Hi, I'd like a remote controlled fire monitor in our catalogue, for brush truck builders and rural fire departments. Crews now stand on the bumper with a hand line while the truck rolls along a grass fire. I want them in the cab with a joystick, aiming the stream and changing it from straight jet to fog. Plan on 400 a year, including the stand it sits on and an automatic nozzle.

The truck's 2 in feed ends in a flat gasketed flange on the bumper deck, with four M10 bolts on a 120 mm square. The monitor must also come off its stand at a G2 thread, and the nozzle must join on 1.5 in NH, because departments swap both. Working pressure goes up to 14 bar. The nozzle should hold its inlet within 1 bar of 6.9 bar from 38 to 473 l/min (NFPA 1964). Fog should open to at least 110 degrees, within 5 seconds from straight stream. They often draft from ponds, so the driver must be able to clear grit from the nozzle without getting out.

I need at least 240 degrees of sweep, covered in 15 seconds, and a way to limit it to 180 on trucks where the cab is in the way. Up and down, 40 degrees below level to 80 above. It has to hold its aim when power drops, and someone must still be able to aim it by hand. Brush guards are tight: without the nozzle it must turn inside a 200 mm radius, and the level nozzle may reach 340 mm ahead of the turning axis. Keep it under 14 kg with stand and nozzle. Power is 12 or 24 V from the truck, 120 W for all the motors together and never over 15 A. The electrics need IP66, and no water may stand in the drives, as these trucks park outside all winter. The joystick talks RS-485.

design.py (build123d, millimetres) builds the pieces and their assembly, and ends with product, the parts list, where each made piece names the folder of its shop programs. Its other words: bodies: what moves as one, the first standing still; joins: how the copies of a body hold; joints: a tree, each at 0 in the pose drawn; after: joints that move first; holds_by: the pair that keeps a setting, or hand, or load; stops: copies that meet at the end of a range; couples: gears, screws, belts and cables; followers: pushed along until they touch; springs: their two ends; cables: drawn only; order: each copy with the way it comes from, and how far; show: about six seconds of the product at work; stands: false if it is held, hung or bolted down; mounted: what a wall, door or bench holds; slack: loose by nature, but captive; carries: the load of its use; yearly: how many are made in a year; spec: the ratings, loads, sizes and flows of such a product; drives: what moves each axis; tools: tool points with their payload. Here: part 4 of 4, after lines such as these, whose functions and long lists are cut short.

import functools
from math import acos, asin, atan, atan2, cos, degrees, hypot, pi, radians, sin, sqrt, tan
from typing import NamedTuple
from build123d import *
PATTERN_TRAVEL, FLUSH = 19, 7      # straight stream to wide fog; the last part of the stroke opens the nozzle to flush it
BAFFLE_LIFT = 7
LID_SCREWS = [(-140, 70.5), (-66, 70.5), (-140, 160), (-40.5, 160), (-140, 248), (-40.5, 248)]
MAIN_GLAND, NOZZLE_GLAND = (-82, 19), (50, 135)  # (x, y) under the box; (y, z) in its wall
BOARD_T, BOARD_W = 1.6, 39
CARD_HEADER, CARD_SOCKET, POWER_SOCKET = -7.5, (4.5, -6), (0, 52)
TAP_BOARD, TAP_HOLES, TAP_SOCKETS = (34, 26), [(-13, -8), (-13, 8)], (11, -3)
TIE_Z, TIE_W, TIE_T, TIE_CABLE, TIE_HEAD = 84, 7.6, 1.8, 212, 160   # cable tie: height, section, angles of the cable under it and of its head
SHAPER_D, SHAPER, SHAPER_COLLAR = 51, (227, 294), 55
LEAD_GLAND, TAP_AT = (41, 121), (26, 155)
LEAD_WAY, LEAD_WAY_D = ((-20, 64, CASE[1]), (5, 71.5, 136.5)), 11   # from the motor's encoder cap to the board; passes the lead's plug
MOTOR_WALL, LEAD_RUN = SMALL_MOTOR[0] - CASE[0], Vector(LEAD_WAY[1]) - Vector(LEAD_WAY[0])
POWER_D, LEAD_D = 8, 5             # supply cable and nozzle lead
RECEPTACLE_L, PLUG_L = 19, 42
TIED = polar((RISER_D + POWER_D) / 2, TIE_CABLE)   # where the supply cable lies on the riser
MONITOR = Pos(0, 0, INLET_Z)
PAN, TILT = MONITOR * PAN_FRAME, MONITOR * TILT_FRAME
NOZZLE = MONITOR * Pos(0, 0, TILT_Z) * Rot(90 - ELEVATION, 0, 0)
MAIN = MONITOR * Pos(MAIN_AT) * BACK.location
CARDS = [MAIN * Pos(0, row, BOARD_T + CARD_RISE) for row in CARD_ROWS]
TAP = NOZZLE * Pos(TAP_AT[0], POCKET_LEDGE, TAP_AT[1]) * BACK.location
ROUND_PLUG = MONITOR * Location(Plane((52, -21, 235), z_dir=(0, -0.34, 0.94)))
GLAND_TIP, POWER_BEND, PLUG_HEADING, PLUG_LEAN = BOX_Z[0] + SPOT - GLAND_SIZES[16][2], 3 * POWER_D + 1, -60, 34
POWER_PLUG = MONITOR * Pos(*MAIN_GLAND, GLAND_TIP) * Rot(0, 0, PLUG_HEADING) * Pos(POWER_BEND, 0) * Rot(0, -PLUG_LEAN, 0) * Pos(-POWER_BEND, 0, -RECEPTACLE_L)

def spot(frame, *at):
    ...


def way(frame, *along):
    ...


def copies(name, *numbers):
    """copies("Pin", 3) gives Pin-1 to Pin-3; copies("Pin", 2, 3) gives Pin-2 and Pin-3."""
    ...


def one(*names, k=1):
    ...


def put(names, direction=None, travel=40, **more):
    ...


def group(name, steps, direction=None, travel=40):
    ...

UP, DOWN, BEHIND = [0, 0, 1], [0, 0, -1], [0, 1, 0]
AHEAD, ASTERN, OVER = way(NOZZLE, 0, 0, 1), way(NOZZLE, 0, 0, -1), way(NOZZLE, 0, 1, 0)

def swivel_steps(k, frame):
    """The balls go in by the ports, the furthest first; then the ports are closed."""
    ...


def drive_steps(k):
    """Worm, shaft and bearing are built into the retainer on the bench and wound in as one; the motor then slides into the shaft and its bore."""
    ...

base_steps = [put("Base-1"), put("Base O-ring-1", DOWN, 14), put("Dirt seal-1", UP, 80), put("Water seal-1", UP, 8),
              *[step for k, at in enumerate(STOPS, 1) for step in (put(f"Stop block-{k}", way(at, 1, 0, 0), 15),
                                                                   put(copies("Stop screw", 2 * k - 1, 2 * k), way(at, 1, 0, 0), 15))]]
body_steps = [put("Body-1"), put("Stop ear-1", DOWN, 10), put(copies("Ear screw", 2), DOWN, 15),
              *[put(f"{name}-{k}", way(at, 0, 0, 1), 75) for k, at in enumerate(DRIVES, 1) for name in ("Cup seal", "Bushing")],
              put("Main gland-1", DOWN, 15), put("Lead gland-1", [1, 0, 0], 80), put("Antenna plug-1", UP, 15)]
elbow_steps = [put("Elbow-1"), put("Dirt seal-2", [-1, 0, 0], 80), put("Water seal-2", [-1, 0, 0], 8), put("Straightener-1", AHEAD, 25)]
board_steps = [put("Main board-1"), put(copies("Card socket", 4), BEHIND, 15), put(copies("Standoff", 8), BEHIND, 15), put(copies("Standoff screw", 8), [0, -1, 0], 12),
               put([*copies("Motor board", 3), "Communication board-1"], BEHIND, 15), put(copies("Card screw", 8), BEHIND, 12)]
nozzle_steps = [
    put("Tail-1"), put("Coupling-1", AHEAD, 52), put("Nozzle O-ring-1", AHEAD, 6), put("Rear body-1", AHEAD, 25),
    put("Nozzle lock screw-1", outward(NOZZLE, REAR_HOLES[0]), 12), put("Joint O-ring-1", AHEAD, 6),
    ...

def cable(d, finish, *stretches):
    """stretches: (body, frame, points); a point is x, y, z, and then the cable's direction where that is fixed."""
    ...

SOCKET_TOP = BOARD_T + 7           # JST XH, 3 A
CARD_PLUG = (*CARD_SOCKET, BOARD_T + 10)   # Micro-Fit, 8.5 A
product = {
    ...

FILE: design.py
    # Rail VM, 12 or 24 V, 10 A rated and 13.2 A with all drivers at their limits: vehicle switch and fuse, grey cable, Deutsch plug, main board J1, fuse F1,
    # reverse-battery switch, load-dump clamp. Plus and minus each take two cores of 1 mm2 and two poles: 26 A in the Deutsch plug, and 20 A in J1 (Mini-Fit, HCS contacts).
    # F1 is a 15 A blade fuse in a 20 A holder, so it carries the peak and is the weakest link.
    # The vehicle's switch cuts all drives. The motors are wound for 12 V: the controller measures the rail, and on 24 V it pulses them at half duty.
    # Rail 5 V, 0.2 A: step-down converter on the main board, for the controller, the RS-485 transceiver and the three encoders.
    # Pan motor and encoder: motor board 1 (DRV8701 with four MOSFETs, limited to 5 A), flat six-way lead. Tilt motor and encoder: motor board 2, likewise.
    # Pattern motor and encoder: motor board 3 (limited to 3 A), nozzle lead, round plug, actuator lead, actuator board, flat six-way lead.
    # Joystick: RS-485 pair in the grey cable, main board J1, communication board; a crystal times the controller's UART. There are no brakes: worms and lead screw lock themselves.
    "cables": [
        cable(POWER_D, "black rubber", ("turret", MONITOR, [(*MAIN_GLAND, 74, 0, 0, -1), (*MAIN_GLAND, GLAND_TIP, 0, 0, -1)]),
              ("power plug", POWER_PLUG, [(0, 0, RECEPTACLE_L, 0, 0, -1), (0, 0, 1, 0, 0, -1)])),
        # The service loop: 235 mm from the gland to the tie, of which the pan takes up 200 at its worse end.
        cable(POWER_D, "#6b6b68 rubber", ("power plug", POWER_PLUG, [(0, 0, -1, 0, 0, -1), (0, 0, -PLUG_L, 0, 0, -1)]),
              ("power plug", MONITOR, [(-61, -29, -35.5, 0, -0.9, -0.4), (-63, -46, -36.5, -0.15, -0.95, 0.3), (-64, -60, -25.5, 0.2, -0.6, 0.8)]),
              ("base", MONITOR, [(-44, -61, 1, 0.7, 0.5, 0.4), (-33, -48, 3, 0.5, 0.8, -0.2), (-27, -33, -5, 0.1, 0.7, -0.7), (-28, -23, -19, -0.1, 0.5, -0.9)]),
              ("base", Pos(*TIED, TIE_Z), [(0, 0, TIE_W, 0, 0, -1), (0, 0, 0, 0, 0, -1)]),
              ("base", MONITOR, [(-35, -14, -72), (-46, -6, -104), (-76, 6, -117), (-125, 14, -122, -1, 0.1, 0)])),
        cable(4, "black rubber", ("turret", MONITOR, [(*MAIN_GLAND, 74, 0, 0, 1), (-82, 16, 106), (-83, 30, 126), (-87, 50, 129), (-100, 60, 129)]),
              ("turret", MAIN, [(*POWER_SOCKET, BOARD_T + 14, 0, 0, -1)])),
        cable(1.5, "grey plastic", ("turret", MONITOR, [(-127, 55, 111.5, 0, 0.7, 0.7), (-126, 61, 132), (-115, 64, 153)]), ("turret", CARDS[0], [(*CARD_PLUG, 0, 0, -1)])),
        cable(1.5, "grey plastic", ("turret", MONITOR, [(-81.5, 55, 148, -0.7, 0.7, 0), (-98, 64, 173)]), ("turret", CARDS[1], [(*CARD_PLUG, 0, 0, -1)])),
        cable(1.5, "grey plastic", ("turret", MONITOR, [(-44, *NOZZLE_GLAND, -1, 0, 0), (-66, 57, 134), (-86, 63, 143), (-94, 64, 194)]), ("turret", CARDS[2], [(*CARD_PLUG, 0, 0, -1)])),
        cable(LEAD_D, "black rubber", ("turret", MONITOR, [(-44, *NOZZLE_GLAND, 1, 0, 0), (-10, *NOZZLE_GLAND, 1, 0, 0), (24, 64, 138), (54, 60, 144), (60, 32, 156), (52, 10, 178)]),
              ("nozzle plug", ROUND_PLUG, [(0, 0, -39, 0, 0, 1), (0, 0, -1, 0, 0, 1)])),
        cable(LEAD_D, "black rubber", ("nozzle plug", ROUND_PLUG, [(0, 0, 1, 0, 0, 1), (0, 0, 39, 0, 0, 1)]),
              ("nozzle", NOZZLE, [(46, -12, 84), (LEAD_GLAND[0], 11, LEAD_GLAND[1], 0, 1, 0), (LEAD_GLAND[0], 46, LEAD_GLAND[1], 0, 1, 0)])),
        cable(1.5, "grey plastic", ("nozzle", NOZZLE, [(LEAD_GLAND[0], 46, LEAD_GLAND[1], 0, 1, 0), (37, 76, 132)]), ("nozzle", TAP, [(TAP_SOCKETS[0], 0, SOCKET_TOP, 0, 0, -1)])),
        *[cable(1.5, "grey plastic", ("nozzle", TAP, [(TAP_SOCKETS[1], -2 * s, SOCKET_TOP, 0, 0, 1)]),
                ("nozzle", NOZZLE, [(16, 83, 140 + s), (8, 76 + s, 133), *[(*(Vector(LEAD_WAY[0]) + LEAD_RUN * part + (0, s, 0)), *-LEAD_RUN.normalized()) for part in (0.85, 0.25)],
                                    (-20, 59.5, 174 + s)])) for s in (-1, 1)],
    ],
    "order": [
        put("Riser plate-1"), put("Riser pipe-1", UP, 20), *[put(f"Gusset-{k}", UP, 150) for k in (1, 2, 3)],
        *group("inlet", [put("Inlet-1"), put("Inlet gasket-1", DOWN, 25)], UP, 25), put("Cable skirt-1", UP, 10),
        *group("base", base_steps, UP, 60),
        *group("body", body_steps, UP, 95), *swivel_steps(1, PAN), put(copies("Skirt screw", 2), BEHIND, 15),
        *group("elbow", elbow_steps, [1, 0, 0], 85), *swivel_steps(2, TILT),
        *drive_steps(1), *drive_steps(2),
        *group("boards", board_steps, BEHIND, 45), put(copies("Board screw", 4), BEHIND, 45),
        put("Lid gasket-1", BEHIND, 15), put("Lid-1", BEHIND, 15), put(copies("Lid screw", len(LID_SCREWS)), BEHIND, 20),
        put(one("Power receptacle", "Power plug"), [-1, 0, 0], 100), put("Cable tie-1", in_place="tied"),
        *group("nozzle", nozzle_steps, AHEAD, 25),
        *group("lead", [put(one("Nozzle plug", "Plug nut")), put(one("Nozzle plug", "Plug nut", k=2), way(ROUND_PLUG, 0, 0, -1), 15)], [1, 0, 0], 30),
    ],
    "show": [
        {"move": {"baffle": 3, "tilt": -25, "pan": -50}, "seconds": 1.5},
        {"move": {"pan": 90, "pattern": FLUSH - PATTERN_TRAVEL}, "seconds": 2.5},
        {"move": {"tilt": 55, "pan": 30, "pattern": -PATTERN_TRAVEL, "baffle": 0}, "seconds": 1.5},
        {"move": {"tilt": 0, "pan": 0, "pattern": 0}, "seconds": 1.5},
    ],
    "stands": False,
    "mounted": ["Riser plate-1"],
    "spec": {
        "grams": 7700 + 2700 + 1900,
        "mates": [["Inlet-1", "G2"]],
        "volts": 12, "watts": 120, "ip": 66,
        "loads": [{"in": "Body-1", "bar": 14}, {"in": "Elbow-1", "bar": 14}],
        "flows": [{"of": "water", "bar": 14, "in": [0, 0, 10], "out": spot(NOZZLE, 19, 0, SHAPER[1] - 4), "open": {"baffle": BAFFLE_LIFT},
                   "bore": 3}],  # the least width of the ring round the open baffle
    },
}
